Our inspection and mapping crews drive between sites and fly from the roadside.
We need an industrial quadcopter drone with folding arms, of the 1.2 m class, measured diagonally between motors.

1. Volume: 150 a year. Build cost: 6,000 euros at most, with batteries and camera, and with all tooling paid off in the first year.
2. Payload: 5 kg, on our brackets, which take four M4 screws on a 60 mm square under the body.
3. Take-off mass with payload: under 25 kg, the limit of our operating permit.
4. Endurance: 30 minutes' hover without payload, at no more than 1,600 W.
5. Supply: 44.4 V nominal, from battery packs that we already own: 22.2 V, 22 Ah, 206 × 91 × 64 mm, 2.6 kg each.
6. Thrust: at least twice the loaded weight, for gusts.
7. Strength: each arm, locked open, takes 180 N upward at its motor.
8. Storage: folded, with its propellers on, it fits a van bay 850 × 850 mm and 600 mm high.
9. Folding: one person folds and unfolds it by hand, without tools.
10. Isolation: all power can be cut by hand from outside, without tools.
11. Landing: set down at 0.5 m/s on concrete with full payload, without damage.
12. Weather: light rain.
13. Camera: a small stabilised camera under the nose that pans 130° each way, tilts from straight down to 20° up, and stays level through 25° of roll each way.
14. Radio: control and video through our 2.4 GHz ground stations.
15. Service: the power electronics can be exchanged without taking off an arm.

The designer's answer:

## What each rotor and arm carries

The mass budget is 14.1 kg without payload. The pieces add up to more: frame and landing gear 4.5 kg, packs 5.2, arms 4.6, rotors 1.6, camera 0.1, so 16 kg. I size for that, and for 21 kg loaded: 39 and 52 N a rotor.

The 180 N arm load gives 57 N m at a hinge 315 mm from the rotor, and 84 N m at the outer root clamp, 464 mm from it.

## Choices that set the layout

| Question | Chosen | Alternative | Why it loses |
|---|---|---|---|
| Propeller | 738 mm; neighbours clear by 110 mm | 610 mm | Power goes as 1/diameter: 1,600 × 738/610 = 1,940 W |
| Fold | Level, all four the same way round | Downward | Hinge to pod end is 362 mm; the arm is 330 mm above the floor |
| | | Along the body | Hinges are 403 mm apart; two outer arms need 724 mm |
| Hinge lock | Threaded sleeve round the joint | Latch on one side | Leaves lift on the pin: 57 N m over 25 mm between ears, 2.3 kN at each |
| Frame plates | 7075 sheet | Carbon plate | Saves about 0.2 kg a plate before cutouts, but costs more; the mass limit has room |
| Canopy | Vacuum-formed | Injection-moulded | A mould at perhaps 40,000 euros adds 270 euros a craft; a forming tool at 3,000 adds 20 |

Folded, the craft stands diagonally in its box. The pod centres lie 326 mm from the box's centrelines, so the side is 2 × (325.6 + 47) = 745 mm.

## Lift and motor torque

Ideal hover power is 240 W a rotor, 960 W in all. At 60 % overall efficiency that is 1,600 W. Two packs in series hold 2 × 22.2 × 22 = 977 Wh.

I expect 38 turns a second in hover. With 340 W at the shaft the torque is 1.4 N m. Twice the loaded weight needs 103 N a rotor, so about 3.7 N m; the bought direct-drive motor is rated 3.9, with 5.5 peak. At 4,200 rpm thrust reaches about 39 × (70/38)² = 132 N; that takes 4.8 N m, so only for seconds. The shaft runs in two 15 × 28 × 7 bearings.

At that speed a 65 g blade, with its centre of mass 162 mm out, pulls 2.0 kN on its pivot. A pin held only in the hub would see about 210 MPa, close to yield for 303 stainless. A cap clamped to its other end brings it to about 100 MPa. Disc springs set the blade friction, so the cap screw can be tight.

The front motors hang under their pods and the rear ones stand on theirs. Thrust therefore bends the front blades towards their arms. I estimate 14 mm left at 180 N.

## A hinge without slack

Fork and tongue share a 5 mm pin, set 10.6 mm to one side so that the leads pass beside it. The sleeve screws onto the fork and pulls on a cone on the tongue, closing the end faces. At 180 N its pull reaches 180 × 304 / 21.1 = 2.6 kN. M45 × 1.5 with 12 mm engaged takes eight turns by hand. An O-ring squeezed 15 % brakes it. Rubber rings beside the lug hold a folded arm.

Hand tightening gives only about 0.5 kN, which 500 × 21.1 / 304 = 35 N of net lift uses up. Beyond that the end faces part, and the joint relies on the sleeve's stiffness and its 0.2 mm guide play. Before release it needs a stronger grip for the hand, such as a lever on the sleeve, that reaches 2.6 kN. This is the arm's least certain point.

## Tubes and root

The 35 × 32 mm carbon tube sees 75 MPa at the outer clamp's dowel hole (84 N m / 1,120 mm³). The hole's edge sees up to five times that, 375 MPa; 0/90 carbon-epoxy takes about 600. Two clamps 46 mm apart take 2.0 kN up and 1.8 kN down, between plates 50 mm apart.

The arm's first sideways mode should lie near 31 Hz, below the 38 to 44 turns a second of hover. Lifting it above that band would take (44/31)² = 2 times the stiffness, hinge and clamps included. I keep the light tube and let the rotors pass the mode before lift-off. A descent at 67 % of hover thrust brings them back to it, so the shaking there must be measured.

## Landing

The foam on the skids can give 9.5 mm before a tee touches the ground. From 0.5 m/s that means, at an even force, 13 m/s² on top of gravity, so 480 N, or twice that if the foam acts as a spring. All on one leg, it bends the 22 mm tube to 87 or 174 MPa at the socket, against the same 600. A 3 mm doubler spreads the leg's moment into two arm clamps and two standoffs.

## Power, leads and camera

The packs stand on a tray with padded ends, under two straps. The link between them runs through a loop key on the tail, 67 mm below the rear blades' pivot plane; pulling it opens the circuit. The power board lies between the plates under a hatch.

Each arm's supply has its own 60 A slow fuse, soldered to the power board. Rated torque takes 44 A, 73 % of that, and full thrust 70 A, 117 %, for seconds. With only the packs' 200 A fuses, a partial short could set an arm lead alight. At 180 A a 3.3 mm² lead warms by about 17 K a second; the arm's fuse opens within 5 s, so after 85 K, which silicone insulation stands.

Arm leads run inside the tubes, with 40 mm of slack coiled in each stub for the 25 mm that the fold takes. The speed controllers sit in the pods against ribbed covers. Two rod antennas hang under the rear arms.

Each camera axis has a 0.02 N m motor. The 19 g pitch motor, 19 mm off the roll axis, asks 0.0035 N m even if nothing balances it. Silicone dampers carry the assembly.

## Pieces, materials and processes

| Pieces | Material | Process | What it asks of the shape |
|---|---|---|---|
| Frame plates, doublers | 7075-T6 | Laser-cut | Flat profiles |
| Battery tray | 5052-H32 | Laser-cut, bent | 2 mm inside radius |
| Clamps, pods, covers, leg sockets, tees | 6061-T6 | Milled | Cutter radii in pockets |
| Fork, tongue, sleeve | 6061-T6, hard anodised | Turned; fork and tongue then milled | Round about the arm's axis |
| Hub, hub cap | 7075-T6 | Milled; cap laser-cut first | Flat seats |
| Blade pins | Stainless 303 | Turned | One headed shaft |
| Arm tubes, legs, skids | Carbon-epoxy | Bought cut and drilled | Straight, round holes only |
| Gimbal arms, antenna mounts, braces, key holder | PA12 | Powder-printed | Play at fits |
| Shell, cap | ASA | Vacuum-formed, routed | Draft, even wall |
| Power board | FR4 | Circuit board | Fits the hatch |

Motors, speed controllers, blades, flight controller, radio, GNSS receiver and camera module are bought.

## Assembly and service

Each arm is bonded and pinned, then wired from the root. It is laid on two dowelled clamps and bolted from the belly before the next one comes. The upper plate closes the frame with its sockets already wired. Then follow board, tray, camera, legs, packs, canopy, propellers and, last, the key. For service the board lifts out once canopy, packs and tray are off; a speed controller comes out with its pod cover.

## Check against the brief

1. Cost: not costed; a priced parts list, with tooling spread over 150 craft, has to show 6,000 euros or less. Sheet plates, formed canopy and bought tubes serve it.
2. Payload: the four M4 nuts on 60 mm are there; each carries about 12 N with the load centred, and an M4 thread takes over 1 kN. Met.
3. Mass: 21 of 25 kg. Met.
4. Endurance: 30 minutes at 1,600 W uses 800 of 977 Wh, but the estimate leaves nothing for up to 23 W of avionics. About 0.2 kg must come off, or the rotors must beat 60 %. To be tested.
5. Supply: two packs in series, 44.4 V. Met.
6. Thrust: about 2.1 times loaded weight at the motors' rated torque, 2.6 times for seconds. To be tested.
7. Arm load: the tubes hold by calculation; the hinge needs its stronger grip, then hinge stiffness and blade clearance are to be tested.
8. Folded: 745 × 745 × 534 mm, in a bay of 850 × 850 × 600. Met.
9. Folding: sleeves and blades move by hand. Met; the blades must first lie along the arms.
10. Isolation: missed while the rotors turn. The key cuts all power, but the hand passes between the rear rotors, just below them, so they must have stopped. Before release, and before any run with propellers on, the craft needs a motor cut-off that works from a distance and apart from the flight controller, and holds the motors off while anyone is at the key; it must be tested against tripping in flight. Its radio link, what it does when that link drops, and where it breaks the motor signals have to be worked out. The model doesn't have it.
11. Landing: foam stiffness to be tested.
12. Rain: the cap laps the shell by 8 mm and the speed controllers are potted, but the belly has vents, and the power board still needs a protective coating. To be tested.
13. Camera: 150° pan, 90° down, 25° up, 30° roll, for 130, 90, 20 and 25 asked. Met.
14. Radio: 2.4 GHz unit fitted; it must match the ground stations' protocol, which the buyer has yet to name; range to be tested.
15. Service: the board clears its hatch by 2 mm a side, and no arm comes off. Met.

Weak spots: the arm mode lies close to hover speed and needs a tap test. Changing packs means undoing four cap screws with a hex key. A partial short of 80 to 120 A can take an arm's fuse a minute or more; how hot the coiled leads get by then has to be tested on a bench supply before a pack first feeds the craft. A fuse that opens in flight stops a rotor and brings the craft down, so it must also be tested, warm, at full thrust. A blown one means exchanging the power board.

design.py (build123d, millimetres) builds the pieces and their assembly, and ends with product, the parts list, where each made piece names the folder of its shop programs. Its other words: bodies: what moves as one, the first standing still; joins: how the copies of a body hold; joints: a tree, each at 0 in the pose drawn; stops: copies that meet at the end of a range; cables: drawn only; order: each copy with the way it comes from, and how far; show: about six seconds of the product at work; carries: the load of its use; yearly: how many are made in a year; spec: the ratings, loads, sizes and flows of such a product; drives: what moves each axis; tools: tool points with their payload; balances: it walks, flies, swims or balances. Part 1 of 4:

FILE: design.py
"""Folding industrial quadcopter of the 1.2 m class. The nose points to -y; left and right are the craft's own."""
from functools import cache
from math import asin, atan2, cos, degrees, pi, radians, sin, sqrt, tan

from build123d import *


# ---- Layout
ARM_Z, ROTOR_R, HINGE_R = 330, 600, 285
ARM_NAMES = ("front right", "front left", "rear left", "rear right")
ARM_ANGLES = (225, 315, 45, 135)
FRONT, REAR, ALL = (0, 1), (2, 3), (0, 1, 2, 3)
ANTICLOCKWISE, CLOCKWISE = (0, 2), (1, 3)
ROTOR_ANGLES = (-26, 25, -30, 8)
BLADE_ANGLES = ((-6, 4), (-3, 4), (-9, 11), (-3, 3))

# ---- Screws: pitch, tap drill and clearance hole. A screw without a lock nut or locking insert goes in with thread-locker
PITCH = {2: 0.4, 3: 0.5, 4: 0.7, 5: 0.8}
CORE = {2: 1.6, 3: 2.5, 4: 3.3, 5: 4.2}
CLEAR = {2: 2.4, 3: 3.4, 4: 4.5, 5: 5.5}
SINK = {3: 6.8, 4: 9}
HEAD_ROOM = {2: 4.4, 3: 6, 4: 8}
HEAD_WAY = 6.8  # lets an M3 head and its driver through
RUN_OUT = 3  # pitches of core hole under a blind thread

PLATE_T, PLATE_GAP = 2, 50
FLOOR_Z, CEILING_Z = ARM_Z - PLATE_GAP / 2, ARM_Z + PLATE_GAP / 2
BELLY_Z, TOP_Z = FLOOR_Z - PLATE_T, CEILING_Z + PLATE_T
PLATE_SIDE = [(68, -195), (88, -159), (101, -146), (118, -84), (118, 84), (101, 146), (80, 167)]
PLATE_CORNER = 4
CLAMP_RS, CLAMP_W, CLAMP_T, CLAMP_SPLIT, CLAMP_BOLT = (90, 136), 54, 8, 0.4, 22.5
DOWEL_D, DOWEL_L, DOWEL_OUT, DOWEL_PLAYS = 4, 10, 1, (0.1, 0.2)  # a dowel through each lower clamp clocks the stub and enters the plate
POST_D, POST_THREAD = 7, 9
STANDOFF_SPOTS = [(58, -184), (109, -32), (109, 32), (62, 156)]
VENT_SPOTS, VENT_SLOT = [(x, 140) for x in (-30, -15, 0, 15, 30)], (36, 6)
# The power board lifts out through this hatch, which lays the arm plugs bare over their whole travel
BOARD_HATCH, BOARD_HATCH_CORNER = [(44, -70), (65, -49), (65, -28), (94, -28), (94, 28), (65, 28), (65, 49), (44, 70), (28, 70), (28, 98)], 3
NOSE_HATCH, HATCH_CORNER = (60, 78, -127), 12
DOUBLER_T, DOUBLER_SIDE = 3, [(57, 24), (74, 54), (85, 54), (114, 36)]  # leads a leg's moment into two clamps and two standoffs
PAYLOAD_BOLTS, CLINCH_SHANK, CLINCH_BODY = (60, 60), (5.4, 0.9), (7.9, 2)  # four hardened M4 self-clinching nuts in reamed holes of the belly
BRACKET, BRACKET_R, BRACKET_SIDE, BRACKET_BOLT = (12, 16, 10), 171.1, 40, 5
GROMMET_HOLE, GROMMET_BORE, GROMMET_D, GROMMET_LIP, BUSH_GRIP = 10, 7, 13, 1.5, 0.5
BELLY_GROMMET, TAIL_GROMMET = (0, -112), (0, 116)

# ---- Arm tubes and brace. The tubes are carbon-epoxy, laid 0/90 (70 GPa), and come cut and drilled from the tube maker.
# With these walls an arm's first sideways mode lies near 31 Hz, below the 38 to 44 turns a second of hover
TUBE_D, STUB_WALL, TUBE_WALL, BOND = 35, 1.5, 1.5, 0.2
STUB_FROM, STUB_TO, TUBE_FROM, TUBE_TO = 85, 258, 305, 542
BRACE_T, BRACE_FOOT, BRACE_BAR, BRACE_HEEL, BRACE_SADDLE, BRACE_KNEE = 10, 4, 11, 130, (161, 218), (151, -49)
BRACE_TIP = (237, -22.5)
BRACE_SPACER = (6, 4.3)  # steel, so that the clamp's bolts don't bear on nylon

# ---- Fold joint, along the arm from its pin
FITTING_D, FORK_FROM, TONGUE_TO, CROSS_BOLTS, BOLT_SEAT = 40, -65, 90, (-51, 81), 19.6
CROSS_PIN_D, CROSS_PIN_L, CROSS_SEAT, CROSS_THREAD, CROSS_SLOT, CROSS_PLAY = 6, 37.5, 17.8, 8, 1.5, 0.05
THREAD_D, THREAD_PITCH, THREAD_SPAN, NUT_SPAN = 45, 1.5, (-23.5, -11), (-23, -9)  # M45 x 1.5, on the fork and in the sleeve
FACE_X, PIN_D, PIN_L, PIN_PLAY, PIN_GRIP, PIN_SEAT = 11, 5, 32, 0.05, 0.03, 6
SLOT_W, SLOT_X, EAR_R, LUG_T, LUG_R = 18, -9.5, 11.5, 17, 9
BARREL_D, GUIDE_PLAY, CONE_SPAN, HOLLOW_D, WEB_T = 43.2, 0.2, (21, 24), 33, 4
RING_GROOVE, RING_CORD, RING_SEAT = (-26.2, THREAD_SPAN[0], 42), 2, 45.4  # greased; the sleeve's last two turns squeeze it 15 %
FRICTION_RING, FRICTION_SINK = (11, 2.5), 1.4  # a dry 80 Shore ring in each face of the lug, squeezed 24 %: about 4 N m keep a folded arm in place
LEAD_HOLE, LEAD_Y, LEAD_GROMMET = 15, -7.3, (12, 17)
PIN_Y = BARREL_D / 2 - FACE_X
SHOULDER_D, SHOULDER_SPAN = 47, (-33, -29)
SLEEVE_D, SLEEVE_NECK, SLEEVE_FROM, SLEEVE_STEP, SLEEVE_TO, SLEEVE_TRAVEL = 50, 46, -28, 25, 35, 42.25
EDGE = 0.5

# ---- Motor pod, motor side up, from the rotor axis
POD_D, POD_H, POD_CHAMFERS, POD_BLEND = 94, 28, (5, 2), 12
NECK_D, NECK_FROM, NECK_TO, NECK_BLEND, EAR_BLEND = 42, -106, -51, 8.5, 6.2
EAR_XS, EAR_Y, EAR_H, EAR_SEAT, EAR_W, EAR_TO = (-99, -85), 22.5, 14, 4, 55, -78
SLIT_W, SLIT_SAW, SLIT_X, SLIT_Y = 1.5, 40, -76, 36
POD_ROOM, POD_FLOOR, POD_PORT, POD_BORE, ROOM_CORNER = 84, 3.5, 16, 35.1, 6.5
COVER_D, COVER_T, COVER_PLAY, COVER_SCREW_R, COVER_BOSS = 86, 4, 0.2, 38.5, 9
COVER_WELL, COVER_RING, COVER_RIB, COVER_SINK, COVER_CORNER = 18, (13, 33), 5, 2.5, 3.5
PILOT_BORE, PHASE_X, PHASE_SLOT, PORT_Y, PORT_BUSH = 32.1, 26, (23, 10), -5, (13, 20, 15)
POD_PIN_X = -69  # a cross pin sets the rotor's axis upright
ESC_D, ESC_FLAT, ESC_T, ESC_BOLT, PAD_T = 64, -20, 9, 23, 1
PHASE_SOCKET, PHASE_SPOT, BULLET, BULLET_PIN, BULLET_PITCH, BULLET_Z = (11, 21, 8), (0, 16), (6, 10), (4, 8), 6.4, 5  # 4 mm bullets for supply and phases

# ---- Motor: 36 slots, 42 poles, two 6902 bearings; heights from the arm axis
MOTOR_D, MOTOR_BASE, MOTOR_PILOT, MOTOR_BOLTS, BELL_FROM, BELL_TOP = 90, 68, 32, 45, 24, 43
SHAFT_D, BEARING_D, BEARING_W, BEARING_ZS, SPIGOT_D, SPIGOT_H = 15, 28, 7, (16, 31), 10, 4
SLOTS, POLES, STACK_Z, STACK_H, STATOR_R, MAGNET_R, STATOR_BORE = 36, 42, 26, 11, 40.6, (41, 43.3), 34
YOKE_R, TOOTH_W, COIL = 27, 2.4, (29, 39, 4.8)

# ---- Propeller, 29 inch
HUB_T, HUB_W, HUB_D, HUB_BLEND, HUB_BOLTS, HUB_BOLT_ANGLE, HUB_SINK = 8, 26, 42, 8, 31, 70, 4.3
PIVOT_R, HUB_BLOCK, HUB_CAP_T, HUB_CAP_W = 24, (20, 14, 9), 4, 29
ROOT_D, ROOT_T, ROOT_EYE, ROOT_CHAMFER, SPIGOT_PLAY = 26, 7, 8, 1, 0.05
BUSH_HEAD, BUSH_GRIP, BUSH_PLAY, BUSH_SPIGOT, BUSH_THREAD = (11, 1.5), 0.03, 0.04, 1.5, 12  # pressed through the hub from below, and seated in the cap
BLADE_WASHER, WASHER_T, SHIM_T = (16, 8.1), 1, 0.5  # both within 0.03 in thickness
DISC, DISC_GAP = (16, 8.2, 0.4, 0.9), 1.3  # two DIN 2093 C16 springs, their rims on shim and cap, press the blade with 130 N; the screw seats the cap on the bush
ROOT_Z = BELL_TOP + HUB_T + WASHER_T + ROOT_T / 2
HUB_CAP_Z = ROOT_Z + ROOT_T / 2 + WASHER_T + SHIM_T + DISC_GAP
BUSH_L = HUB_CAP_Z + BUSH_SPIGOT - BELL_TOP
BLADE_FOLD = (-114, 111.5)  # backward and forward, to the hub's block
# From the pivot: station, leading edge y and z, trailing edge y and z, thickness, camber
BLADE_SHANK = [(0, 11, 0, -11, 0, 6.8, 0), (11, 11, 0, -11, 0, 6.8, 0), (22, 11.5, 0.8, -12.5, 0, 6.8, 0), (38, 12.5, 3.5, -19, -3, 6.6, 0.5),
               (51, 13, 5.5, -30, -8, 6.3, 1.5), (60, 13, 6, -45, -17, 6, 2.5)]
BLADE_SPAN = [BLADE_SHANK[-1], (110, 13, 5.5, -39, -11, 5.4, 2.2), (170, 12, 4.5, -34, -7.5, 4.6, 2), (250, 11, 2, -29, -5.5, 3.5, 1.5), (326, 9, -2, -25, -6.5, 2.4, 1)]
BLADE_TIP = [BLADE_SPAN[-1], (345, 2, -4, -5, -5, 1.4, 0)]
CHORD_SPOTS, BLADE_LANDS = (0, 0.05, 0.16, 0.33, 0.55, 0.8, 1), (1.2, 0.9)

# ---- Antennas
ANTENNA_R, ANTENNA_D, ANTENNA_TIP, ANTENNA_END, ANTENNA_SEAT = 465, 15, 13, -238, -42
MOUNT_D, MOUNT_TIP, MOUNT_END, SADDLE_D, SADDLE_CHEEKS, SADDLE_SPAN, SADDLE_BOLT = 30, 28, -67, 39, (39.6, 11), (-17, 26), 19
COAX_HOLE, COAX_BORE, NOZZLE_TOP, PRINT_PLAY = 8, 5, -15, 0.2  # a nozzle lines the hole in the tube

# ---- Landing gear
TRACK, SPLAY, LEG_D, LEG_WALL, SKID_L, FOAM_D, FOAM_L, FOAM_GRIP = 372, 21, 22, 1.5, 476, 48, 205, 2
SKID_Z, SOCKET_Z = FOAM_D / 2, BELLY_Z - DOUBLER_T
LEG_L = (SOCKET_Z - SKID_Z) / cos(radians(SPLAY))
LEG_X = TRACK / 2 - LEG_L * sin(radians(SPLAY))
SOCKET_D, SOCKET_L, SOCKET_FLANGE, SOCKET_FOOT, SOCKET_SEAT, SOCKET_BORE = 28, 62, (46, 44), 14, 16, 22.1
SOCKET_BOLTS, SOCKET_LUG, SOCKET_PINCH, SOCKET_BLEND = (24, 34), (22.5, 14), (-17, 55), 8.5
SOCKET_SLIT = (29, 42)  # the saw's centre at the slit's end
TEE_D, TEE_L, TEE_H, TEE_ROUND, TEE_BLEND, TEE_LEG_BOLT = 26, 64, 46, 8, 6.5, 38
TEE_SPLIT, TEE_FLANGE, TEE_CORNER, TEE_BOLTS, TEE_SKID_BOLT = 0.6, 4, 3, [(26, 17), (17, TEE_LEG_BOLT)], 22
TEE_SIDE = [(TEE_L / 2, -TEE_D / 2), (TEE_L / 2, 20), (20, TEE_H)]  # no flange under the skid, so that the foam can give 9.5 of its 13 mm
LEG_CUT = LEG_L - SOCKET_SEAT - LEG_D / 2  # the leg stands on the skid

# ---- Canopy. Levels: height, half width, nose y, tail y, nose and tail corner
WALL, NOSE_ANGLE, CAP_SLOPE, SHELL_PLAY, CREASE_R = 2, 60, 22, 0.2, 6
SHELL_LEVELS = [(297, 96, -204, 173, 25, 9), (355, 95, -203, 172, 25, 9), (466, 93, -185, 165, 34.5, 20)]
CAP_LEVELS = [SHELL_LEVELS[-1], (504, 74.5, -156, 150, 4, 4)]
# Bulge over the arm roots: height, half width, corner x and y
BULGE_LEVELS, BULGE_ANGLE, BULGE_ROOT = [(297, 127, 110, 144), (356, 125.8, 109, 143), (393, 91, 74, 143)], 15, 20
JOGGLE, LIP_H, LIP_PLAY = 2, 8, 0.8  # the cap laps over the shell's lip and sheds the rain
PANEL, PANEL_Y, PANEL_T, PANEL_CORNER, CAP_WINDOW, WINDOW_CORNER = (147, 304), -3, 1, 6, (100, 224), 8
SEAM_Z, ROOF_Z, NOTCH_W = CAP_LEVELS[0][0], CAP_LEVELS[1][0], 37
PANEL_SCREW_X, PANEL_SCREW_Y, CAP_Z, CAP_POST_L = 60, 125, ROOF_Z + PANEL_T, ROOF_Z - WALL - TOP_Z
PUCK_D, PUCK_H, PUCK_BOLT_R, BASE_D, BASE_H, BASE_EAR, BASE_BOLT = 80, 19, 18, 58, 10, (9, 2), (37, 14)
BUTTON_Z, BUTTON_D, BUTTON_HOLE = 415, 12, 12.3
CAP_POST_D, TENON, TENON_PLAY, TENON_THREAD, INSERT_L = 8, (6, 1.8), 0.2, 11, 6  # flats key the posts in the upper plate; steel inserts take the cap's screws

# ---- Battery and avionics
PACK, TRAY, TRAY_T, SPACER_L, FOAM_PAD, FOAM_PAD_T = (64, 206, 91), (156, 216), 2, 14, (124, 202), 2
TRAY_LIP, TRAY_BEND, STOP_PAD = 30, 2, (124, 20)  # the tray's padded ends stop the packs fore and aft
STOP_PAD_T = (TRAY[1] - PACK[1]) / 2 - TRAY_T
TRAY_Z = TOP_Z + SPACER_L
PACK_Z = TRAY_Z + TRAY_T + FOAM_PAD_T
SPACER_SPOTS, TRAY_SLOT, TRAY_GRID = [(71, -88), (71, -34), (71, 88)], (50, 14), (58, 20, 2, 9)
STRAP_Y, STRAP_W, STRAP_T, STRAP_SLOT = 58, 20, 1.5, (3.5, 22)
DECK, DECK_Y, DECK_POSTS, RADIO, RADIO_BOLTS = (104, 62), -152, [(45, -176), (45, -128)], (70, 48, 20), (60, 38)
DECK_Z, DECK_VENT, DECK_VENT_X, SMALL_CORNER = TOP_Z + PLATE_GAP, 20, 13, 6
INLET, INLET_SPOT, INLET_BOLT, INLET_FLANGE, INLET_PLAY, INLET_PLUG_H = (40, 19, 10), (30, 139), 24.5, (56, 3), 0.6, 20
POLE_X, POLE_CUP, MAIN_LEAD = 10, (7, 6), 7.5  # QS10: plus lies at -x
KEY_Y, KEY_Z, KEY_TAB, KEY_NOTCH = PLATE_SIDE[-1][1], 318.5, (30, 5, 16), (58, 330)
HOLDER_W, HOLDER_T, HOLDER_FOOT, HOLDER_H, HOLDER_BOLT = 66, 3, 16, 49.5, (18, 156)
HOLDER_TAB, HOLDER_TAB_LEAD, HOLDER_TAB_PLAY = (12, 3, 9), 0.6, 0.6  # two tabs in slots of the lower plate take the key's push and pull
BOARD_T, BOARD_POST_L, BOARD_POST_R, BOARD_WING, BOARD_NOTCH, BOARD_REACH = 2.4, 20, 44, 26, 53, (92, -68, 96)
BOARD_Z = FLOOR_Z + BOARD_POST_L
OUTLET, OUTLET_R, OUTLET_PINS, OUTLET_PITCH, OUTLET_HOLE, PLUG_L, PLUG_GRIP = (27, 21, 10), 29, 31.5, 10.9, 3.8, 14, 0.04
BOARD_HOLE, BATTERY_PADS, TERMINAL_HOLE, HEADER_H = 3.2, (17, 80), 8.1, 4
FUSE, FUSE_SPREAD = (12, 8, 6), (124, 32)  # one for each arm, on the board's side wings
TERMINAL, TERMINAL_FLANGE, LUG_PALM, LUG_BARREL = (8, 5.4), (12, 2), (12, 10, 2), (9, 13)
TERMINAL_POST, TERMINAL_BOLT, TERMINAL_THREAD = (20, 12, BOARD_POST_L - TERMINAL_FLANGE[1] - LUG_PALM[2]), 7, 10
FEED_Z = BOARD_Z - TERMINAL_FLANGE[1] - LUG_BARREL[0] / 2
HEADERS = {"5 V A": (-17, -62), "5 V B": (17, -62), "motors": (0, -62), "radio": (8.5, -52), "gimbal": (-8.5, -52), "sensor": (0, 83)}
SENSOR, SENSOR_SPOT, SENSOR_BORE, SENSOR_EYE, SENSOR_BOLT = (28, 10, 27), (BATTERY_PADS[0], 110), 14, FEED_Z - FLOOR_Z, 10.5
DAMPER_L, DAMPER_HOLE, DAMPER_HEAD, DAMPER_D = 14, 5, (7, 2), 11
FC, FC_Y, FC_BOLTS, FC_PLATE, FC_WINDOW, FC_DAMPERS, THIN_T = (44, 70, 16), -122, (34, 60), (76, 76), 28, (64, 56), 2
FC_Z = FLOOR_Z + DAMPER_L

# ---- Gimbal
GIMBAL_Y, GIMBAL_PLATE, GIMBAL_SHIFT, GIMBAL_DAMPERS, ROLL_POSE = -168, (61, 72), 12, (47, 34), -8
GIMBAL_Z = BELLY_Z - DAMPER_L - THIN_T
DRIVE_D, DRIVE_HALF, DRIVE_BORE, DRIVE_BOLT_R, DRIVE_THREAD = 28, 6, 5, 8, 4
CAMERA_Z, CAMERA, CAMERA_X, CAMERA_WALL, LENS_D = 232, (39, 26, 32), 13, 2, 22
YAW_PAD, YAW_KNEE, LINK_T, LINK_W, ROLL_Y, ROLL_KNEE, ROLL_W = 6, (17, 15), 3, 10, 22, (7, 6), 24
CAMERA_CORNER, CAMERA_OPENING, YAW_HOLE, YAW_BUSH = 5, (34, 24), 9, (7.5, 11)
CONTROLLER, CONTROLLER_Y = (34, 20, 5), 34
YAW_STOP, ROLL_STOP, PITCH_STOPS = 152, 32, (-92, 27)  # the controller keeps 2 degrees inside these
STOP_RING, STOP_ARC, STOP_SCREW_R, ROLL_FINGER = (14.6, 18), 20, 17.5, 215  # lugs round each motor

UP = (Align.CENTER, Align.CENTER, Align.MIN)
DOWN = (Align.CENTER, Align.CENTER, Align.MAX)
FLIP = Rot(180, 0, 0)
CUT = Mode.SUBTRACT


def both_sides(spots):
    return [(side * x, *rest) for x, *rest in spots for side in (1, -1)]


def corners(width, length, y=0):
    return both_sides([(width / 2, y - length / 2), (width / 2, y + length / 2)])


def around(radius, angles):
    return [(radius * cos(radians(a)), radius * sin(radians(a))) for a in angles]


def along_arms(places):
    """Plan positions of (radius, side) on all four arms."""
    return [(r * cos(radians(a)) - s * sin(radians(a)), r * sin(radians(a)) + s * cos(radians(a))) for a in ARM_ANGLES for r, s in places]


def outline(points, plane=Plane.XY, inset=0):
    """A closed polygon on a plane, drawn in by inset."""
    face = Face(Wire.make_polygon([(*p, 0) for p in points]))
    if face.normal_at().Z < 0:
        face = Face(Wire.make_polygon([(*p, 0) for p in reversed(points)]))
    if inset:
        face = Face(face.outer_wire().offset_2d(-inset, Kind.INTERSECTION))
    return plane * face


def symmetric(side):
    return side + [(-x, y) for x, y in reversed(side)]


def rounded(points, radius):
    face = outline(points)
    return face.fillet_2d(radius, face.vertices())


def tapped(size, depth):
    """A blind tapped hole from z = 0 downward, with its core hole."""
    thread = Solid.make_cylinder(size / 2, depth, Plane((0, 0, -depth)))
    return thread.fuse(Solid.make_cylinder(CORE[size] / 2, depth + RUN_OUT * PITCH[size], Plane((0, 0, -depth - RUN_OUT * PITCH[size]))))


DIAGONALS = (45, 135, 225, 315)
CLAMP_HOLES = along_arms([(r, s) for r in CLAMP_RS for s in (CLAMP_BOLT, -CLAMP_BOLT)])
DOWEL_HOLES = along_arms([(r, 0) for r in CLAMP_RS])
BRACKET_SIDES = [BRACKET_SIDE * s for s in (1, -1, 1, -1)]
BRACKET_PLACES = [Rot(0, 0, a) * Pos(BRACKET_R, s, FLOOR_Z) for a, s in zip(ARM_ANGLES, BRACKET_SIDES)]
BRACKET_HOLES = [tuple((at * Pos(0, s, 0)).position)[:2] for at in BRACKET_PLACES for s in (BRACKET_BOLT, -BRACKET_BOLT)]
SOCKET_HOLES = both_sides([(LEG_X + x, y) for x, y in corners(*SOCKET_BOLTS)])
DOUBLED_CLAMPS, DOUBLED_POSTS = ([(x, y) for x, y in spots if abs(y) < DOUBLER_SIDE[1][1]] for spots in (CLAMP_HOLES, both_sides(STANDOFF_SPOTS)))
BRACED_CLAMPS = [spot for k in FRONT for spot in CLAMP_HOLES[4 * k + 2:4 * k + 4]]
PAYLOAD_HOLES, TEE_HOLES = corners(*PAYLOAD_BOLTS), both_sides(TEE_BOLTS)
TEE_CROSS_HOLES = [(0, TEE_LEG_BOLT)] + both_sides([(TEE_SKID_BOLT, 0)])
BOARD_HOLES = around(BOARD_POST_R, (0, 90, 180, 270))
CAP_POSTS = corners(2 * PANEL_SCREW_X, 2 * PANEL_SCREW_Y)
PANEL_MIDDLE = both_sides([(PANEL_SCREW_X, 0)])
BASE_HOLES = corners(2 * BASE_BOLT[0], 2 * BASE_BOLT[1])
INLET_HOLES = both_sides([(INLET_SPOT[0] + s, INLET_SPOT[1]) for s in (INLET_BOLT, -INLET_BOLT)])
SENSOR_HOLES = [(SENSOR_SPOT[0] + s, SENSOR_SPOT[1]) for s in (SENSOR_BOLT, -SENSOR_BOLT)]
TERMINAL_HOLES = both_sides([(BATTERY_PADS[0] + s, BATTERY_PADS[1]) for s in (TERMINAL_BOLT, -TERMINAL_BOLT)])
HOLDER_HOLES, FLANGE_HOLES = both_sides([HOLDER_BOLT]), both_sides([(INLET_BOLT, 0)])
HOLDER_TABS = both_sides([((HOLDER_W - HOLDER_TAB[0]) / 2, KEY_Y - HOLDER_T - HOLDER_TAB[1] / 2)])
HUB_HOLES = around(HUB_BOLTS / 2, (HUB_BOLT_ANGLE, 180 - HUB_BOLT_ANGLE, 180 + HUB_BOLT_ANGLE, -HUB_BOLT_ANGLE))
PIVOTS = both_sides([(PIVOT_R, 0)])
MOTOR_HOLES = around(MOTOR_BOLTS / 2, DIAGONALS)
COVER_HOLES = around(COVER_SCREW_R, DIAGONALS)
ESC_HOLES = around(ESC_BOLT, (90, 270))
PINCH_HOLES = [(x, y) for x in EAR_XS for y in (EAR_Y, -EAR_Y)]
DRIVE_HOLES = around(DRIVE_BOLT_R, (0, 180))
PUCK_HOLES = around(PUCK_BOLT_R, (90, 210, 330))


# ======== Centre frame
def plate_outline():
    return rounded(symmetric(PLATE_SIDE), PLATE_CORNER)


def lower_plate_blank():
    with BuildPart() as plate:
        with BuildSketch():
            add(plate_outline())
            for spots, d in ((CLAMP_HOLES + SOCKET_HOLES, CLEAR[4]), (both_sides(STANDOFF_SPOTS) + BRACKET_HOLES + BOARD_HOLES + SENSOR_HOLES + TERMINAL_HOLES, CLEAR[3]),
                             (corners(*FC_DAMPERS, FC_Y) + corners(*GIMBAL_DAMPERS, GIMBAL_Y), DAMPER_HOLE), ([BELLY_GROMMET], GROMMET_HOLE), (DOWEL_HOLES, DOWEL_D + DOWEL_PLAYS[1])):
                with Locations(*spots):
                    Circle(d / 2, mode=CUT)
            with Locations(*VENT_SPOTS):
                SlotOverall(*VENT_SLOT, rotation=90, mode=CUT)
            with Locations(*HOLDER_TABS):
                RectangleRounded(HOLDER_TAB[0] + HOLDER_TAB_PLAY, HOLDER_TAB[1] + HOLDER_TAB_PLAY, EDGE, mode=CUT)
        extrude(amount=PLATE_T)
    return plate.part


def make_lower_plate():
    with BuildPart() as plate:
        add(lower_plate_blank())
        with Locations(*PAYLOAD_HOLES):
            Hole(CLINCH_SHANK[0] / 2)
    return plate.part


def make_upper_plate():
    with BuildSketch() as mortise:
        Circle((CAP_POST_D + TENON_PLAY) / 2)
        Rectangle(2 * CAP_POST_D, TENON[0] + TENON_PLAY, mode=Mode.INTERSECT)
    with BuildPart() as plate:
        with BuildSketch():
            add(plate_outline())
            add(rounded(symmetric(BOARD_HATCH), BOARD_HATCH_CORNER), mode=CUT)
            with Locations((0, NOSE_HATCH[2])):
                RectangleRounded(*NOSE_HATCH[:2], HATCH_CORNER, mode=CUT)
            with Locations(*CAP_POSTS):
                add(mortise.sketch, mode=CUT)
            with Locations(*both_sides([INLET_SPOT])):
                RectangleRounded(INLET[0] + INLET_PLAY, INLET[1] + INLET_PLAY, 1, mode=CUT)
            for spots, d in ((CLAMP_HOLES, CLEAR[4]), (both_sides(STANDOFF_SPOTS + SPACER_SPOTS + DECK_POSTS) + HOLDER_HOLES + INLET_HOLES, CLEAR[3]), ([TAIL_GROMMET], GROMMET_HOLE)):
                with Locations(*spots):
                    Circle(d / 2, mode=CUT)
        extrude(amount=PLATE_T)
    return plate.part


def make_leg_doubler():
    with BuildPart() as doubler:
        with BuildSketch():
            add(rounded(DOUBLER_SIDE + [(x, -y) for x, y in reversed(DOUBLER_SIDE)], PLATE_CORNER))
            for spots, d in ((SOCKET_HOLES + DOUBLED_CLAMPS, CLEAR[4]), (DOUBLED_POSTS, CLEAR[3])):
                with Locations(*[(x, y) for x, y in spots if x > 0]):
                    Circle(d / 2, mode=CUT)
        extrude(amount=DOUBLER_T)
    return doubler.part


def clamp_outline():
    with BuildSketch() as half:
        with Locations((0, -CLAMP_SPLIT / 2)):
            Rectangle(CLAMP_W, (PLATE_GAP - CLAMP_SPLIT) / 2, align=(Align.CENTER, Align.MAX))
        Circle(TUBE_D / 2, mode=CUT)
    return half.sketch


def clamp_half(bolt_hole):
    """The tube's axis is z, the face that lies on a plate is at -y."""
    with BuildPart() as clamp:
        extrude(clamp_outline(), CLAMP_T / 2, both=True)
        with Locations(Plane.XZ):
            with Locations(*both_sides([(CLAMP_BOLT, 0)])):
                Hole(bolt_hole / 2)
    return clamp.part


def make_root_clamp():
    with BuildPart() as clamp:
        add(clamp_half(CLEAR[4]))
        with Locations(Plane.XZ):
            Hole((DOWEL_D - PIN_GRIP) / 2)
    return clamp.part


def make_clamp_cap():
    """Tapped right through: bolts from the belly draw it onto the stub, and the upper plate is screwed to it later."""
    return clamp_half(4)


def post(length, through=False):
    """A round spacer, tapped M3 at both ends."""
    with BuildPart() as piece:
        Cylinder(POST_D / 2, length, align=UP)
        chamfer(piece.edges().filter_by(GeomType.CIRCLE), EDGE)
        if through:
            Hole(3 / 2)
        else:
            with Locations(Pos(0, 0, length), FLIP):
                add(tapped(3, POST_THREAD), mode=CUT)
    return piece.part


def make_standoff():
    return post(PLATE_GAP)


def make_cap_post():
    across, high = TENON
    with BuildPart() as piece:
        with Locations((0, 0, -high)):
            Cylinder(CAP_POST_D / 2, CAP_POST_L + high, align=UP)
        chamfer(piece.edges().filter_by(GeomType.CIRCLE), EDGE)
        with Locations((0, across), (0, -across)):
            Box(CAP_POST_D, across, high, align=DOWN, mode=CUT)
        with Locations(Pos(0, 0, -high) * FLIP):
            add(tapped(4, TENON_THREAD), mode=CUT)
        with Locations((0, 0, CAP_POST_L)):
            add(tapped(5, POST_THREAD), mode=CUT)
    return piece.part


def make_tray_spacer():
    return post(SPACER_L, through=True)


def make_shell_bracket():
    with BuildPart() as bracket:
        Box(*BRACKET, align=UP)
        with Locations((0, BRACKET_BOLT), (0, -BRACKET_BOLT)):
            Hole(3 / 2)
        with Locations(Pos(0, 0, BRACKET[2] / 2) * Rot(0, 90, 0)):
            Hole(3 / 2)
    return bracket.part


# ======== Arms
CROSS_HOLE = CROSS_PIN_D + CROSS_PLAY
TUBE_HOLES = [HINGE_R + CROSS_BOLTS[1] - TUBE_FROM, ROTOR_R + POD_PIN_X - TUBE_FROM]


def tube(d, wall, length, cross=(), under=(), through=(), cross_d=CROSS_HOLE, under_d=COAX_HOLE):
    """A tube along x from 0, with upright cross holes, holes in its underside and level cross holes."""
    with BuildPart() as piece:
        with BuildSketch(Plane.YZ):
            Circle(d / 2)
            Circle(d / 2 - wall, mode=CUT)
        extrude(amount=length)
        for x in cross:
            with Locations((x, 0, 0)):
                Hole(cross_d / 2, d)
        for x in under:
            with Locations((x, 0, 0)):
                Cylinder(under_d / 2, d, align=DOWN, mode=CUT)
        for x in through:
            with Locations(Pos(x, 0, 0) * Rot(90, 0, 0)):
                Hole(cross_d / 2, d)
    return piece.part


def make_arm_stub():
    return tube(TUBE_D, STUB_WALL, STUB_TO - STUB_FROM, [HINGE_R + CROSS_BOLTS[0] - STUB_FROM], [r - STUB_FROM for r in CLAMP_RS], under_d=DOWEL_D + DOWEL_PLAYS[0])


def make_front_arm_tube():
    return tube(TUBE_D, TUBE_WALL, TUBE_TO - TUBE_FROM, TUBE_HOLES)


def make_rear_arm_tube():
    return tube(TUBE_D, TUBE_WALL, TUBE_TO - TUBE_FROM, TUBE_HOLES, [ANTENNA_R - TUBE_FROM], [ANTENNA_R + SADDLE_BOLT - TUBE_FROM])


SEAT_R, FITTING_R, THREAD_R, BARREL_R = (TUBE_D + BOND) / 2, FITTING_D / 2, THREAD_D / 2, BARREL_D / 2


def on_cone(radius):
    """The point of the tongue's cone at a radius."""
    return CONE_SPAN[0] + (CONE_SPAN[1] - CONE_SPAN[0]) * (BARREL_R - radius) / (BARREL_R - FITTING_R), radius


def cross_pin_hole(d=CROSS_HOLE):
    """The pin comes from below and seats under the upper wall, which the cross bolt clamps against it."""
    with BuildPart() as hole:
        Cylinder(CLEAR[4] / 2, FITTING_D, align=UP)
        with Locations((0, 0, CROSS_SEAT)):
            Cylinder(d / 2, FITTING_D, align=DOWN)
    return hole.part


def cross_bolt_hole():
    with BuildPart() as hole:
        add(cross_pin_hole())
        with Locations((0, 0, BOLT_SEAT)):
            Cylinder(HEAD_ROOM[4] / 2, FITTING_R, align=UP)
    return hole.part


def make_cross_pin():
    """Clocks and backs up a bonded or clamped joint. A screwdriver holds it by its slot."""
    with BuildPart() as pin:
        Cylinder(CROSS_PIN_D / 2, CROSS_PIN_L, align=UP)
        chamfer(pin.edges().filter_by(GeomType.CIRCLE), EDGE / 2)
        Box(CROSS_PIN_D, CROSS_SLOT, CROSS_SLOT, align=UP, mode=CUT)
        with Locations((0, 0, CROSS_PIN_L)):
            add(tapped(4, CROSS_THREAD), mode=CUT)
    return pin.part


# Turned outlines as (x, radius)
FORK_OUTSIDE = [(FORK_FROM, FITTING_R - EDGE), (FORK_FROM + EDGE, FITTING_R), (SHOULDER_SPAN[0], FITTING_R), (SHOULDER_SPAN[1] - 1, SHOULDER_D / 2), (SHOULDER_SPAN[1], SHOULDER_D / 2),
                (SHOULDER_SPAN[1] + 1, THREAD_R), (THREAD_SPAN[1] - 1, THREAD_R), (THREAD_SPAN[1], BARREL_R), (FACE_X - 1, BARREL_R), (FACE_X, BARREL_R - EDGE)]
FORK_BORE = [(FORK_FROM, SEAT_R + EDGE), (FORK_FROM + EDGE, SEAT_R), (STUB_TO - HINGE_R, SEAT_R), (STUB_TO - HINGE_R, HOLLOW_D / 2), (SLOT_X - WEB_T, HOLLOW_D / 2)]
TONGUE_OUTSIDE = [(TONGUE_TO, FITTING_R - EDGE), (TONGUE_TO - EDGE, FITTING_R), on_cone(FITTING_R), on_cone(BARREL_R), (FACE_X, BARREL_R)]
TONGUE_BORE = [(TONGUE_TO, SEAT_R + EDGE), (TONGUE_TO - EDGE, SEAT_R), (TUBE_FROM - HINGE_R, SEAT_R), (TUBE_FROM - HINGE_R, HOLLOW_D / 2), (FACE_X + WEB_T, HOLLOW_D / 2)]
SLEEVE_OUTSIDE = [(SLEEVE_FROM, SLEEVE_D / 2 - 0.8), (SLEEVE_FROM + 4, SLEEVE_D / 2), (SLEEVE_STEP - 1, SLEEVE_D / 2), (SLEEVE_STEP, SLEEVE_D / 2 - 1),
                  (SLEEVE_STEP, SLEEVE_NECK / 2), (SLEEVE_TO - EDGE, SLEEVE_NECK / 2), (SLEEVE_TO, SLEEVE_NECK / 2 - EDGE)]
SLEEVE_BORE = [(SLEEVE_FROM, RING_SEAT / 2 + EDGE), (SLEEVE_FROM + 1, RING_SEAT / 2), (NUT_SPAN[0], RING_SEAT / 2), (NUT_SPAN[0] + RING_SEAT / 2 - THREAD_R, THREAD_R), (NUT_SPAN[1], THREAD_R),
               (NUT_SPAN[1], BARREL_R + GUIDE_PLAY / 2), on_cone(BARREL_R + GUIDE_PLAY / 2), on_cone(FITTING_R + GUIDE_PLAY / 2), (SLEEVE_TO, FITTING_R + GUIDE_PLAY / 2)]
FRICTION_SEAT = FRICTION_RING[0] + 2 * FRICTION_RING[1]


def make_hinge_fork():
    (groove_from, groove_to, groove_d) = RING_GROOVE
    with BuildPart() as fork:
        revolve(outline(FORK_OUTSIDE + [(FACE_X, 0), (FORK_BORE[-1][0], 0)] + FORK_BORE[::-1]), Axis.X)
        revolve(outline([(groove_from, groove_d / 2), (groove_to, groove_d / 2), (groove_to, BARREL_D), (groove_from, BARREL_D)]), Axis.X, mode=CUT)
        with Locations((SLOT_X, 0, 0)):
            Box(BARREL_D, 2 * BARREL_D, SLOT_W, align=(Align.MIN, Align.CENTER, Align.CENTER), mode=CUT)
        extrude(outline([(FACE_X, SLOT_W / 2 + EDGE), (FACE_X - SLOT_W / 2 - EDGE, 0), (FACE_X, -SLOT_W / 2 - EDGE)], Plane.XZ), BARREL_D, both=True, mode=CUT)
        with BuildSketch():  # the ears are rounded for the collar to swing past
            with Locations((FACE_X - EAR_R, BARREL_R - EAR_R)):
                Rectangle(2 * EAR_R, 2 * EAR_R, align=Align.MIN)
                Circle(EAR_R, mode=CUT)
        extrude(amount=BARREL_D, both=True, mode=CUT)
        with Locations(Pos(0, LEAD_Y, 0) * Rot(0, 90, 0)):
            Cylinder(LEAD_HOLE / 2, BARREL_D, mode=CUT)
        with Locations((0, PIN_Y, 0)):
            Hole((PIN_D - PIN_GRIP) / 2)
        with Locations((0, PIN_Y, PIN_L / 2)):
            Cylinder(PIN_SEAT / 2, BARREL_R, align=UP, mode=CUT)
        with Locations((CROSS_BOLTS[0], 0, 0)):
            add(cross_bolt_hole(), mode=CUT)
    return fork.part


def make_hinge_tongue():
    with BuildPart() as tongue:
        revolve(outline(TONGUE_OUTSIDE + [(FACE_X, 0), (TONGUE_BORE[-1][0], 0)] + TONGUE_BORE[::-1]), Axis.X)
        with BuildSketch():
            with Locations((0, PIN_Y)):
                Circle(LUG_R)
                Rectangle(FACE_X, 2 * LUG_R, align=(Align.MIN, Align.CENTER))
                Circle((PIN_D + PIN_PLAY) / 2, mode=CUT)
        extrude(amount=LUG_T / 2, both=True)
        with Locations((0, PIN_Y, LUG_T / 2), (0, PIN_Y, -LUG_T / 2)):
            Cylinder(FRICTION_SEAT / 2, 2 * FRICTION_SINK, mode=CUT)
        with Locations(Pos(0, LEAD_Y, 0) * Rot(0, 90, 0)):
            Cylinder(LEAD_HOLE / 2, BARREL_D, mode=CUT)
        with Locations((CROSS_BOLTS[1], 0, 0)):
            add(cross_bolt_hole(), mode=CUT)
    return tongue.part


def make_lock_sleeve():
    """A knurled union nut. It screws onto the fork and pulls on the tongue's cone, which draws their end faces together and relieves the pin; the O-ring brakes it."""
    with BuildPart() as sleeve:
        revolve(outline(SLEEVE_OUTSIDE + SLEEVE_BORE[::-1]), Axis.X)
    return sleeve.part


def make_arm_brace():
    """Web under a front stub, held by the outer clamp's bolts and bonded to the tube."""
    under, root, (saddle_from, saddle_to) = BELLY_Z - ARM_Z, CLAMP_RS[1], BRACE_SADDLE
    saddle, clear = 1 - TUBE_D / 2, -FITTING_R - EDGE
    side = [(BRACE_HEEL, under), (saddle_from, under), (saddle_from, saddle), (saddle_to, saddle), (saddle_to, clear),
            (BRACE_TIP[0], clear), BRACE_TIP, BRACE_KNEE, (BRACE_HEEL, under - BRACE_FOOT)]
    with BuildPart() as brace:
        extrude(outline(side, Plane.XZ), BRACE_T / 2, both=True)
        with Locations(Rot(0, 90, 0)):
            Cylinder(SEAT_R, saddle_to + 1, align=UP, mode=CUT)
        with BuildSketch(Plane.XY.offset(under)):
            with Locations((root, 0)):
                SlotCenterToCenter(2 * CLAMP_BOLT, BRACE_BAR, rotation=90)
                with Locations((0, CLAMP_BOLT), (0, -CLAMP_BOLT)):
                    Circle((BRACE_SPACER[0] + PRINT_PLAY) / 2, mode=CUT)
        extrude(amount=-BRACE_FOOT)
    return brace.part


# ======== Motor pods
def pod_plan():
    """The disc and its neck, seen along the rotor's axis."""
    with BuildSketch() as plan:
        Circle(POD_D / 2)
        Rectangle(-NECK_FROM, NECK_D, align=(Align.MAX, Align.CENTER))
        fillet(plan.vertices().filter_by_position(Axis.X, -POD_D / 2, -POD_D / 4), POD_BLEND)
    return plan.sketch


def pod_clamp_section():
    with BuildSketch() as section:
        Circle(NECK_D / 2)
        Rectangle(EAR_W + 4, EAR_H)
        fillet([v for v in section.vertices() if abs(v.X) < NECK_D / 2 and abs(abs(v.Y) - EAR_H / 2) < 0.01], NECK_BLEND)
    return section.sketch


def pod_clamp_plan():
    with BuildSketch() as plan:
        with Locations((NECK_FROM, 0)):
            Rectangle(NECK_TO - NECK_FROM, NECK_D, align=(Align.MIN, Align.CENTER))
            Rectangle(EAR_TO - NECK_FROM, EAR_W, align=(Align.MIN, Align.CENTER))
        fillet([v for v in plan.vertices() if abs(v.X - EAR_TO) < 0.01 and abs(v.Y) < EAR_Y], EAR_BLEND)
    return plan.sketch


def pod_room():
    """The room for the speed controller, as a cutter of ROOM_CORNER leaves it round the four screw bosses."""
    with BuildSketch() as room:
        Circle(POD_ROOM / 2 - ROOM_CORNER)
        with Locations(*COVER_HOLES):
            Circle(COVER_BOSS / 2 + ROOM_CORNER, mode=CUT)
        offset(amount=ROOM_CORNER)
    return room.sketch


def phase_slot():
    """Lets the motor's plugs through."""
    with BuildSketch() as slot:
        with Locations((PHASE_X, 0)):
            SlotOverall(*PHASE_SLOT, rotation=90)
    return slot.sketch


def make_motor_pod():
    top, rise = POD_H / 2, (NECK_D - POD_H) / 2
    with BuildPart() as disc:
        extrude(pod_plan(), top, both=True)
        for face, size in zip(disc.faces().filter_by(Plane.XY).sort_by(Axis.Z, reverse=True), POD_CHAMFERS):
            z = face.center().Z
            chamfer([e for e in disc.edges() if abs(e.center().Z - z) < 0.01 and e.center().X > NECK_FROM + 1], size)
        split(bisect_by=Plane.YZ.offset(NECK_TO), keep=Keep.TOP)
    with BuildPart() as pod:
        extrude(Plane.YZ.offset(NECK_FROM) * pod_clamp_section(), NECK_TO - NECK_FROM, dir=(1, 0, 0))
        extrude(pod_clamp_plan(), NECK_D, both=True, mode=Mode.INTERSECT)
        for way in (1, -1):  # the clamp slopes down to the disc
            extrude(outline([(NECK_TO, way * top), (NECK_TO - rise - 1, way * (top + rise + 1)), (NECK_TO, way * (top + rise + 1))], Plane.XZ), NECK_D, both=True, mode=CUT)
        add(disc.part)
        with Locations(Pos(NECK_FROM, 0, 0) * Rot(0, 90, 0)):
            Cylinder(POD_BORE / 2, TUBE_TO - ROTOR_R - NECK_FROM, align=UP, mode=CUT)
            Cone(POD_BORE / 2 + EDGE, POD_BORE / 2, EDGE, align=UP, mode=CUT)
            with Locations((0, PORT_Y)):
                Cylinder(POD_PORT / 2, -NECK_FROM - POD_ROOM / 3, align=UP, mode=CUT)
        with Locations((POD_PIN_X, 0, 0)):
            add(cross_bolt_hole(), mode=CUT)
        with BuildSketch():
            with Locations((SLIT_X - SLIT_SAW / 2, SLIT_Y), (SLIT_X - SLIT_SAW / 2, -SLIT_Y)):
                SlotOverall(2 * SLIT_SAW, SLIT_SAW)
        extrude(amount=SLIT_W / 2, both=True, mode=CUT)
        with Locations(*[Pos(x, y) * FLIP for x, y in PINCH_HOLES]):
            Cylinder(CLEAR[3] / 2, NECK_D, align=UP, mode=CUT)
            Cylinder(3 / 2, NECK_D, align=DOWN, mode=CUT)
            with Locations((0, 0, EAR_SEAT)):
                Cylinder(HEAD_ROOM[3] / 2, NECK_D, align=UP, mode=CUT)
        extrude(Plane.XY.offset(-top) * pod_room(), POD_H - POD_FLOOR, dir=(0, 0, 1), mode=CUT)
        with Locations((0, 0, -top)):
            Cylinder(COVER_D / 2, COVER_T, align=UP, mode=CUT)
        with Locations(*[Pos(x, y, COVER_T - top) * FLIP for x, y in COVER_HOLES]):
            add(tapped(3, POST_THREAD), mode=CUT)
        for spots, d in (([(0, 0)], PILOT_BORE), (MOTOR_HOLES, CLEAR[4])):
            with Locations(*spots):
                Cylinder(d / 2, POD_H, align=UP, mode=CUT)
        extrude(phase_slot(), POD_H, dir=(0, 0, 1), mode=CUT)
    return pod.part


def cover_pocket():
    """One of the six cooling pockets between the cover's ribs."""
    with BuildSketch() as pocket:
        Circle(COVER_RING[1])
        Circle(COVER_RING[0], mode=CUT)
        add(outline([(0, 0), *around(COVER_D, (60, 120))], inset=COVER_RIB / 2), mode=Mode.INTERSECT)
        fillet(pocket.vertices(), COVER_CORNER)
    return pocket.sketch


def make_pod_cover():
    """Heat sink of the speed controller; the outer face is z = 0."""
    with BuildPart() as cover:
        Cylinder((COVER_D - COVER_PLAY) / 2, COVER_T, align=DOWN)
        with BuildSketch():
            Circle(COVER_WELL / 2)
            with PolarLocations(0, 6):
                add(cover_pocket())
        extrude(amount=-COVER_SINK, mode=CUT)
        with Locations(*COVER_HOLES):
            CounterSinkHole(CLEAR[3] / 2, SINK[3] / 2, counter_sink_angle=90)
        with Locations(*ESC_HOLES):
            Hole(CLEAR[3] / 2)
    return cover.part


def esc_outline():
    with BuildSketch() as plan:
        Circle(ESC_D / 2)
        split(bisect_by=Plane.YZ.offset(ESC_FLAT), keep=Keep.TOP)
    return plan.sketch


def make_thermal_pad():
    with BuildPart() as pad:
        extrude(esc_outline(), PAD_T, dir=(0, 0, 1))
        with Locations(*ESC_HOLES):
            Hole(CLEAR[3] / 2)
    return pad.part


PHASE_SEAT = Pos(*PHASE_SPOT, ESC_T + PHASE_SOCKET[2] / 2)
BULLET_SEATS = [Pos(ESC_FLAT, PORT_Y + s * BULLET_PITCH / 2, BULLET_Z) * Rot(0, -90, 0) for s in (1, -1)]
BULLET_SEATS += [PHASE_SEAT * Pos(0, s * BULLET_PITCH, 0) * Rot(0, -90, 0) for s in (1, 0, -1)]


def make_speed_controller():
    """The supply leads plug into its flat side, the motor's three leads into the socket on top."""
    with BuildPart() as esc:
        extrude(esc_outline(), ESC_T, dir=(0, 0, 1))
        with Locations(*ESC_HOLES):
            Cylinder(3 / 2, ESC_T - 2, align=UP, mode=CUT)
        with Locations(PHASE_SEAT):
            Box(*PHASE_SOCKET, align=(Align.MIN, Align.CENTER, Align.CENTER))
        with Locations(*BULLET_SEATS):
            Cylinder(BULLET_PIN[0] / 2, BULLET_PIN[1] + 1, align=DOWN, mode=CUT)
    return esc.part


def make_bullet_plug():
    """Slim enough to be drawn through the arm's grommets on its lead."""
    with BuildPart() as plug:
        Cylinder(BULLET[0] / 2, BULLET[1], align=UP)
        Cylinder((BULLET_PIN[0] + PLUG_GRIP) / 2, BULLET_PIN[1], align=DOWN)
        chamfer(plug.edges().sort_by(Axis.Z)[0], EDGE)
    return plug.part


# ======== Motor, bought whole
def make_motor_base():
    foot, seat, low, high = POD_H / 2, BEARING_D / 2, BEARING_ZS[0] + BEARING_W, BEARING_ZS[1]
    half = [(seat, foot - 2.5), (MOTOR_PILOT / 2, foot - 2.5), (MOTOR_PILOT / 2, foot), (MOTOR_BASE / 2, foot), (MOTOR_BASE / 2, foot + 5), (MOTOR_BASE / 2 - 7, low),
            (STATOR_BORE / 2 + 2, low), (STATOR_BORE / 2 + 2, STACK_Z), (STATOR_BORE / 2, STACK_Z), (STATOR_BORE / 2, high + BEARING_W), (seat, high + BEARING_W),
            (seat, high), (seat - 1.5, high), (seat - 1.5, low), (seat, low)]
    with BuildPart() as base:
        revolve(outline(half, Plane.XZ), Axis.Z)
        with Locations(*[(x, y, foot) for x, y in MOTOR_HOLES]):
            Cylinder(4 / 2, 8, align=UP, mode=CUT)
    return base.part


def make_motor_stator():
    with BuildPart() as stator:
        with BuildSketch(Plane.XY.offset(STACK_Z)):
            Circle(YOKE_R)
            with PolarLocations(YOKE_R - 1, SLOTS):
                Rectangle(STATOR_R - YOKE_R, TOOTH_W, align=(Align.MIN, Align.CENTER))
            with PolarLocations(STATOR_R - 0.1, SLOTS):
                Rectangle(1.4, 5.6, align=(Align.MAX, Align.CENTER))
            Circle(STATOR_BORE / 2, mode=CUT)
        extrude(amount=STACK_H)
    return stator.part


def make_motor_winding():
    middle = STACK_Z + STACK_H / 2
    with BuildPart() as coil:
        with BuildSketch(Plane.YZ.offset(COIL[0])):
            with Locations((0, middle - 0.5)):
                SlotOverall(STACK_H + 7, COIL[2], rotation=90)
            with Locations((0, middle)):
                Rectangle(TOOTH_W, STACK_H, mode=CUT)
        extrude(amount=COIL[1] - COIL[0])
    with BuildPart() as winding:
        with PolarLocations(0, SLOTS):
            add(coil.part)
        revolve(outline([(COIL[0] + r, STACK_Z - z) for r, z in ((-1, 2), (1, 2), (1, 1), (-1, 1))], Plane.XZ), Axis.Z)
    return winding.part

def make_motor_bell():
    r, inner, hub = MOTOR_D / 2, MAGNET_R[1], BEARING_ZS[1] + BEARING_W
    half = [(inner, BELL_FROM), (r, BELL_FROM), (r, BELL_TOP - 3), (r - 3, BELL_TOP), (SHAFT_D / 2, BELL_TOP), (SHAFT_D / 2, hub), (9.5, hub), (9.5, hub + 1),
            (20, hub + 1), (20, BELL_TOP - 2), (inner - 1.5, BELL_TOP - 2), (inner, BELL_TOP - 3.5)]
    with BuildPart() as bell:
        revolve(outline(half, Plane.XZ), Axis.Z)
        with BuildSketch(Plane.XY.offset(BELL_TOP)):
            with PolarLocations(0, 6):
                SlotArc(Edge.make_circle(32, start_angle=-14, end_angle=14), 12)
            with Locations(*HUB_HOLES):
                Circle(3 / 2)
        extrude(amount=-5, mode=CUT)
    return bell.part


def make_motor_magnets():
    with BuildPart() as magnets:
        with BuildSketch(Plane.XY.offset(STACK_Z)):
            Circle(MAGNET_R[1])
            Circle(MAGNET_R[0], mode=CUT)
            with PolarLocations(MAGNET_R[0], POLES):
                Rectangle(3.4, 1.2, mode=CUT)
        extrude(amount=STACK_H)
    return magnets.part


def make_motor_shaft():
    """With its retainer and the retainer's screw head."""
    r, low = SHAFT_D / 2, BEARING_ZS[0]
    half = [(0, low - 6), (4.25, low - 6), (4.25, low - 2), (9.5, low - 2), (9.5, low), (r, low), (r, BELL_TOP), (SPIGOT_D / 2, BELL_TOP),
            (SPIGOT_D / 2, BELL_TOP + SPIGOT_H - EDGE), (SPIGOT_D / 2 - EDGE, BELL_TOP + SPIGOT_H), (0, BELL_TOP + SPIGOT_H)]
    with BuildPart() as shaft:
        revolve(outline(half, Plane.XZ), Axis.Z)
    return shaft.part


def ring(outer, bore, height):
    with BuildPart() as piece:
        Cylinder(outer / 2, height, align=UP)
        Hole(bore / 2)
    return piece.part


def make_bearing_outer():
    return ring(BEARING_D, 19.3, BEARING_W)


def make_bearing_inner():
    return ring(19.2, SHAFT_D, BEARING_W)


# ======== Propellers
def hub_plan():
    with BuildSketch() as plan:
        SlotCenterToCenter(2 * PIVOT_R, HUB_W)
        Circle(HUB_D / 2)
        fillet([v for v in plan.vertices() if abs(Vector(v).length - HUB_D / 2) < 0.01 and abs(v.Y) > 1], HUB_BLEND)
    return plan.sketch


def hub_block():
    """Stops the folded blades."""
    with BuildSketch() as block:
        RectangleRounded(*HUB_BLOCK[:2], 2)
    return block.sketch


def make_hub():
    with BuildPart() as hub:
        extrude(hub_plan(), HUB_T, dir=(0, 0, 1))
        extrude(Plane.XY.offset(HUB_T) * hub_block(), HUB_BLOCK[2])
        Hole((SPIGOT_D + SPIGOT_PLAY) / 2)
        with Locations(*[Pos(x, y) * FLIP for x, y in PIVOTS]):
            CounterBoreHole(ROOT_EYE / 2, BUSH_HEAD[0] / 2 + EDGE, BUSH_HEAD[1] + EDGE)
        with Locations(*[(x, y, HUB_T) for x, y in HUB_HOLES]):
            CounterBoreHole(CLEAR[3] / 2, HEAD_ROOM[3] / 2, HUB_SINK)
    return hub.part


def hub_cap_blank():
    with BuildPart() as cap:
        with BuildSketch():
            SlotCenterToCenter(2 * PIVOT_R, HUB_CAP_W)
            Circle(SPIGOT_D / 2, mode=CUT)
        extrude(amount=HUB_CAP_T)
    return cap.part


def make_hub_cap():
    with BuildPart() as cap:
        add(hub_cap_blank())
        with Locations(*[(x, y, HUB_CAP_T) for x, y in PIVOTS]):
            CounterSinkHole(CLEAR[4] / 2, SINK[4] / 2, counter_sink_angle=90)
        with Locations(*PIVOTS):
            Cylinder(ROOT_EYE / 2, BUSH_SPIGOT, align=UP, mode=CUT)
    return cap.part


# The bush's outline from its top, as (z, radius)
JOURNAL_R, PRESSED_R = (ROOT_EYE - BUSH_PLAY) / 2, (ROOT_EYE + BUSH_GRIP) / 2
BUSH_OUTSIDE = [(BUSH_L, JOURNAL_R - 0.3), (BUSH_L - 0.3, JOURNAL_R), (HUB_T, JOURNAL_R), (HUB_T - EDGE, PRESSED_R), (BUSH_HEAD[1] + EDGE, PRESSED_R),
                (BUSH_HEAD[1] + EDGE, BUSH_HEAD[0] / 2), (EDGE, BUSH_HEAD[0] / 2)]


def make_blade_bush():
    """A headed pivot pin in double shear between hub and cap. The screw in its end only holds the cap down."""
    with BuildPart() as bush:
        revolve(outline([(r, z) for z, r in BUSH_OUTSIDE] + [(0, EDGE), (0, BUSH_L)], Plane.XZ), Axis.Z)
        with Locations((0, 0, BUSH_L)):
            add(tapped(4, BUSH_THREAD), mode=CUT)
    return bush.part


def blade_line(row, face):
    """Points from leading to trailing edge on the upper face (1), the camber line (0) or the lower face (-1)."""
    x, lead_y, lead_z, trail_y, trail_z, thick, camber = row
    points = []
    for u in CHORD_SPOTS:
        land = BLADE_LANDS[0] + (BLADE_LANDS[1] - BLADE_LANDS[0]) * u
        depth = land + (thick - land) * 2.6 * sqrt(u) * (1 - u)
        points.append(Vector(x, lead_y + (trail_y - lead_y) * u, lead_z + (trail_z - lead_z) * u + 4 * camber * u * (1 - u) + face * depth / 2))
    return points


def blade_section(row):
    upper, lower = blade_line(row, 1), blade_line(row, -1)
    spots = [sqrt(u) / 2 + u / 2 for u in CHORD_SPOTS]
    return Face(Wire([Edge.make_spline(upper, parameters=spots), Edge.make_line(upper[-1], lower[-1]),
                      Edge.make_spline(lower[::-1], parameters=[1 - s for s in spots[::-1]]), Edge.make_line(lower[0], upper[0])]))


@cache
def make_blade_anticlockwise():
    """From a propeller maker, in matched and balanced pairs. The eye's metal liner is drawn as one with it"""
    with BuildPart() as blade:
        Cylinder(ROOT_D / 2, ROOT_T)
        chamfer(blade.edges().filter_by(GeomType.CIRCLE), ROOT_CHAMFER)
        for rows in (BLADE_SHANK, BLADE_SPAN, BLADE_TIP):
            loft([blade_section(row) for row in rows])
        Hole(ROOT_EYE / 2)
    return blade.part


def make_blade_clockwise():
    with BuildPart() as blade:
        add(make_blade_anticlockwise())
        mirror(about=Plane.XZ, mode=Mode.REPLACE)
    return blade.part


# ======== Antennas
SADDLE_PIN = Pos(SADDLE_BOLT, 0, 0) * Rot(-90, 0, 0)


def make_antenna_mount():
    top, seat = -SEAT_R / 2, (ANTENNA_D + PRINT_PLAY) / 2
    with BuildPart() as mount:
        with BuildSketch(Plane.YZ.offset(SADDLE_SPAN[0])):
            Circle(SADDLE_D / 2)
            split(bisect_by=Plane.XZ, keep=Keep.TOP)
            Rectangle(*SADDLE_CHEEKS)
        extrude(amount=SADDLE_SPAN[1] - SADDLE_SPAN[0])
        revolve(outline([(0, top), (MOUNT_D / 2, top), (MOUNT_TIP / 2, MOUNT_END + 1), (MOUNT_TIP / 2 - 1, MOUNT_END), (seat + EDGE, MOUNT_END),
                         (seat, MOUNT_END + EDGE), (seat, ANTENNA_SEAT), (0, ANTENNA_SEAT)], Plane.XZ), Axis.Z)
        with Locations(Rot(0, 90, 0)):
            Hole(SEAT_R)
        Box(4 * MOUNT_D, TUBE_D + BOND, MOUNT_D, align=UP, mode=CUT)
        with Locations((0, 0, NOZZLE_TOP)):
            Cylinder(COAX_HOLE / 2 - PRINT_PLAY, COAX_HOLE, align=DOWN)
        Hole(COAX_BORE / 2)
        with Locations(SADDLE_PIN):
            add(cross_pin_hole(CROSS_PIN_D + 2 * PRINT_PLAY), mode=CUT)
    return mount.part


def make_antenna():
    with BuildPart() as rod:
        revolve(outline([(0, ANTENNA_SEAT), (ANTENNA_D / 2, ANTENNA_SEAT), (ANTENNA_D / 2, 2 * MOUNT_END), (ANTENNA_TIP / 2, ANTENNA_END), (0, ANTENNA_END)], Plane.XZ), Axis.Z)
        fillet(rod.edges().sort_by(Axis.Z)[0], 4)
    return rod.part


# ======== Landing gear
SOCKET_FACE = Rot(0, 180 - SPLAY, 0)  # the doubler's underside, seen from the socket


def socket_section():
    with BuildSketch() as section:
        Circle(SOCKET_D / 2)
        Rectangle(SOCKET_LUG[0], SOCKET_LUG[1], align=(Align.MAX, Align.CENTER))
        fillet([v for v in section.vertices() if -SOCKET_D / 2 < v.X < 0 and abs(v.Y) > 1], SOCKET_BLEND)
    return section.sketch


def socket_flange():
    with BuildSketch() as flange:
        RectangleRounded(*SOCKET_FLANGE, 4)
    return flange.sketch
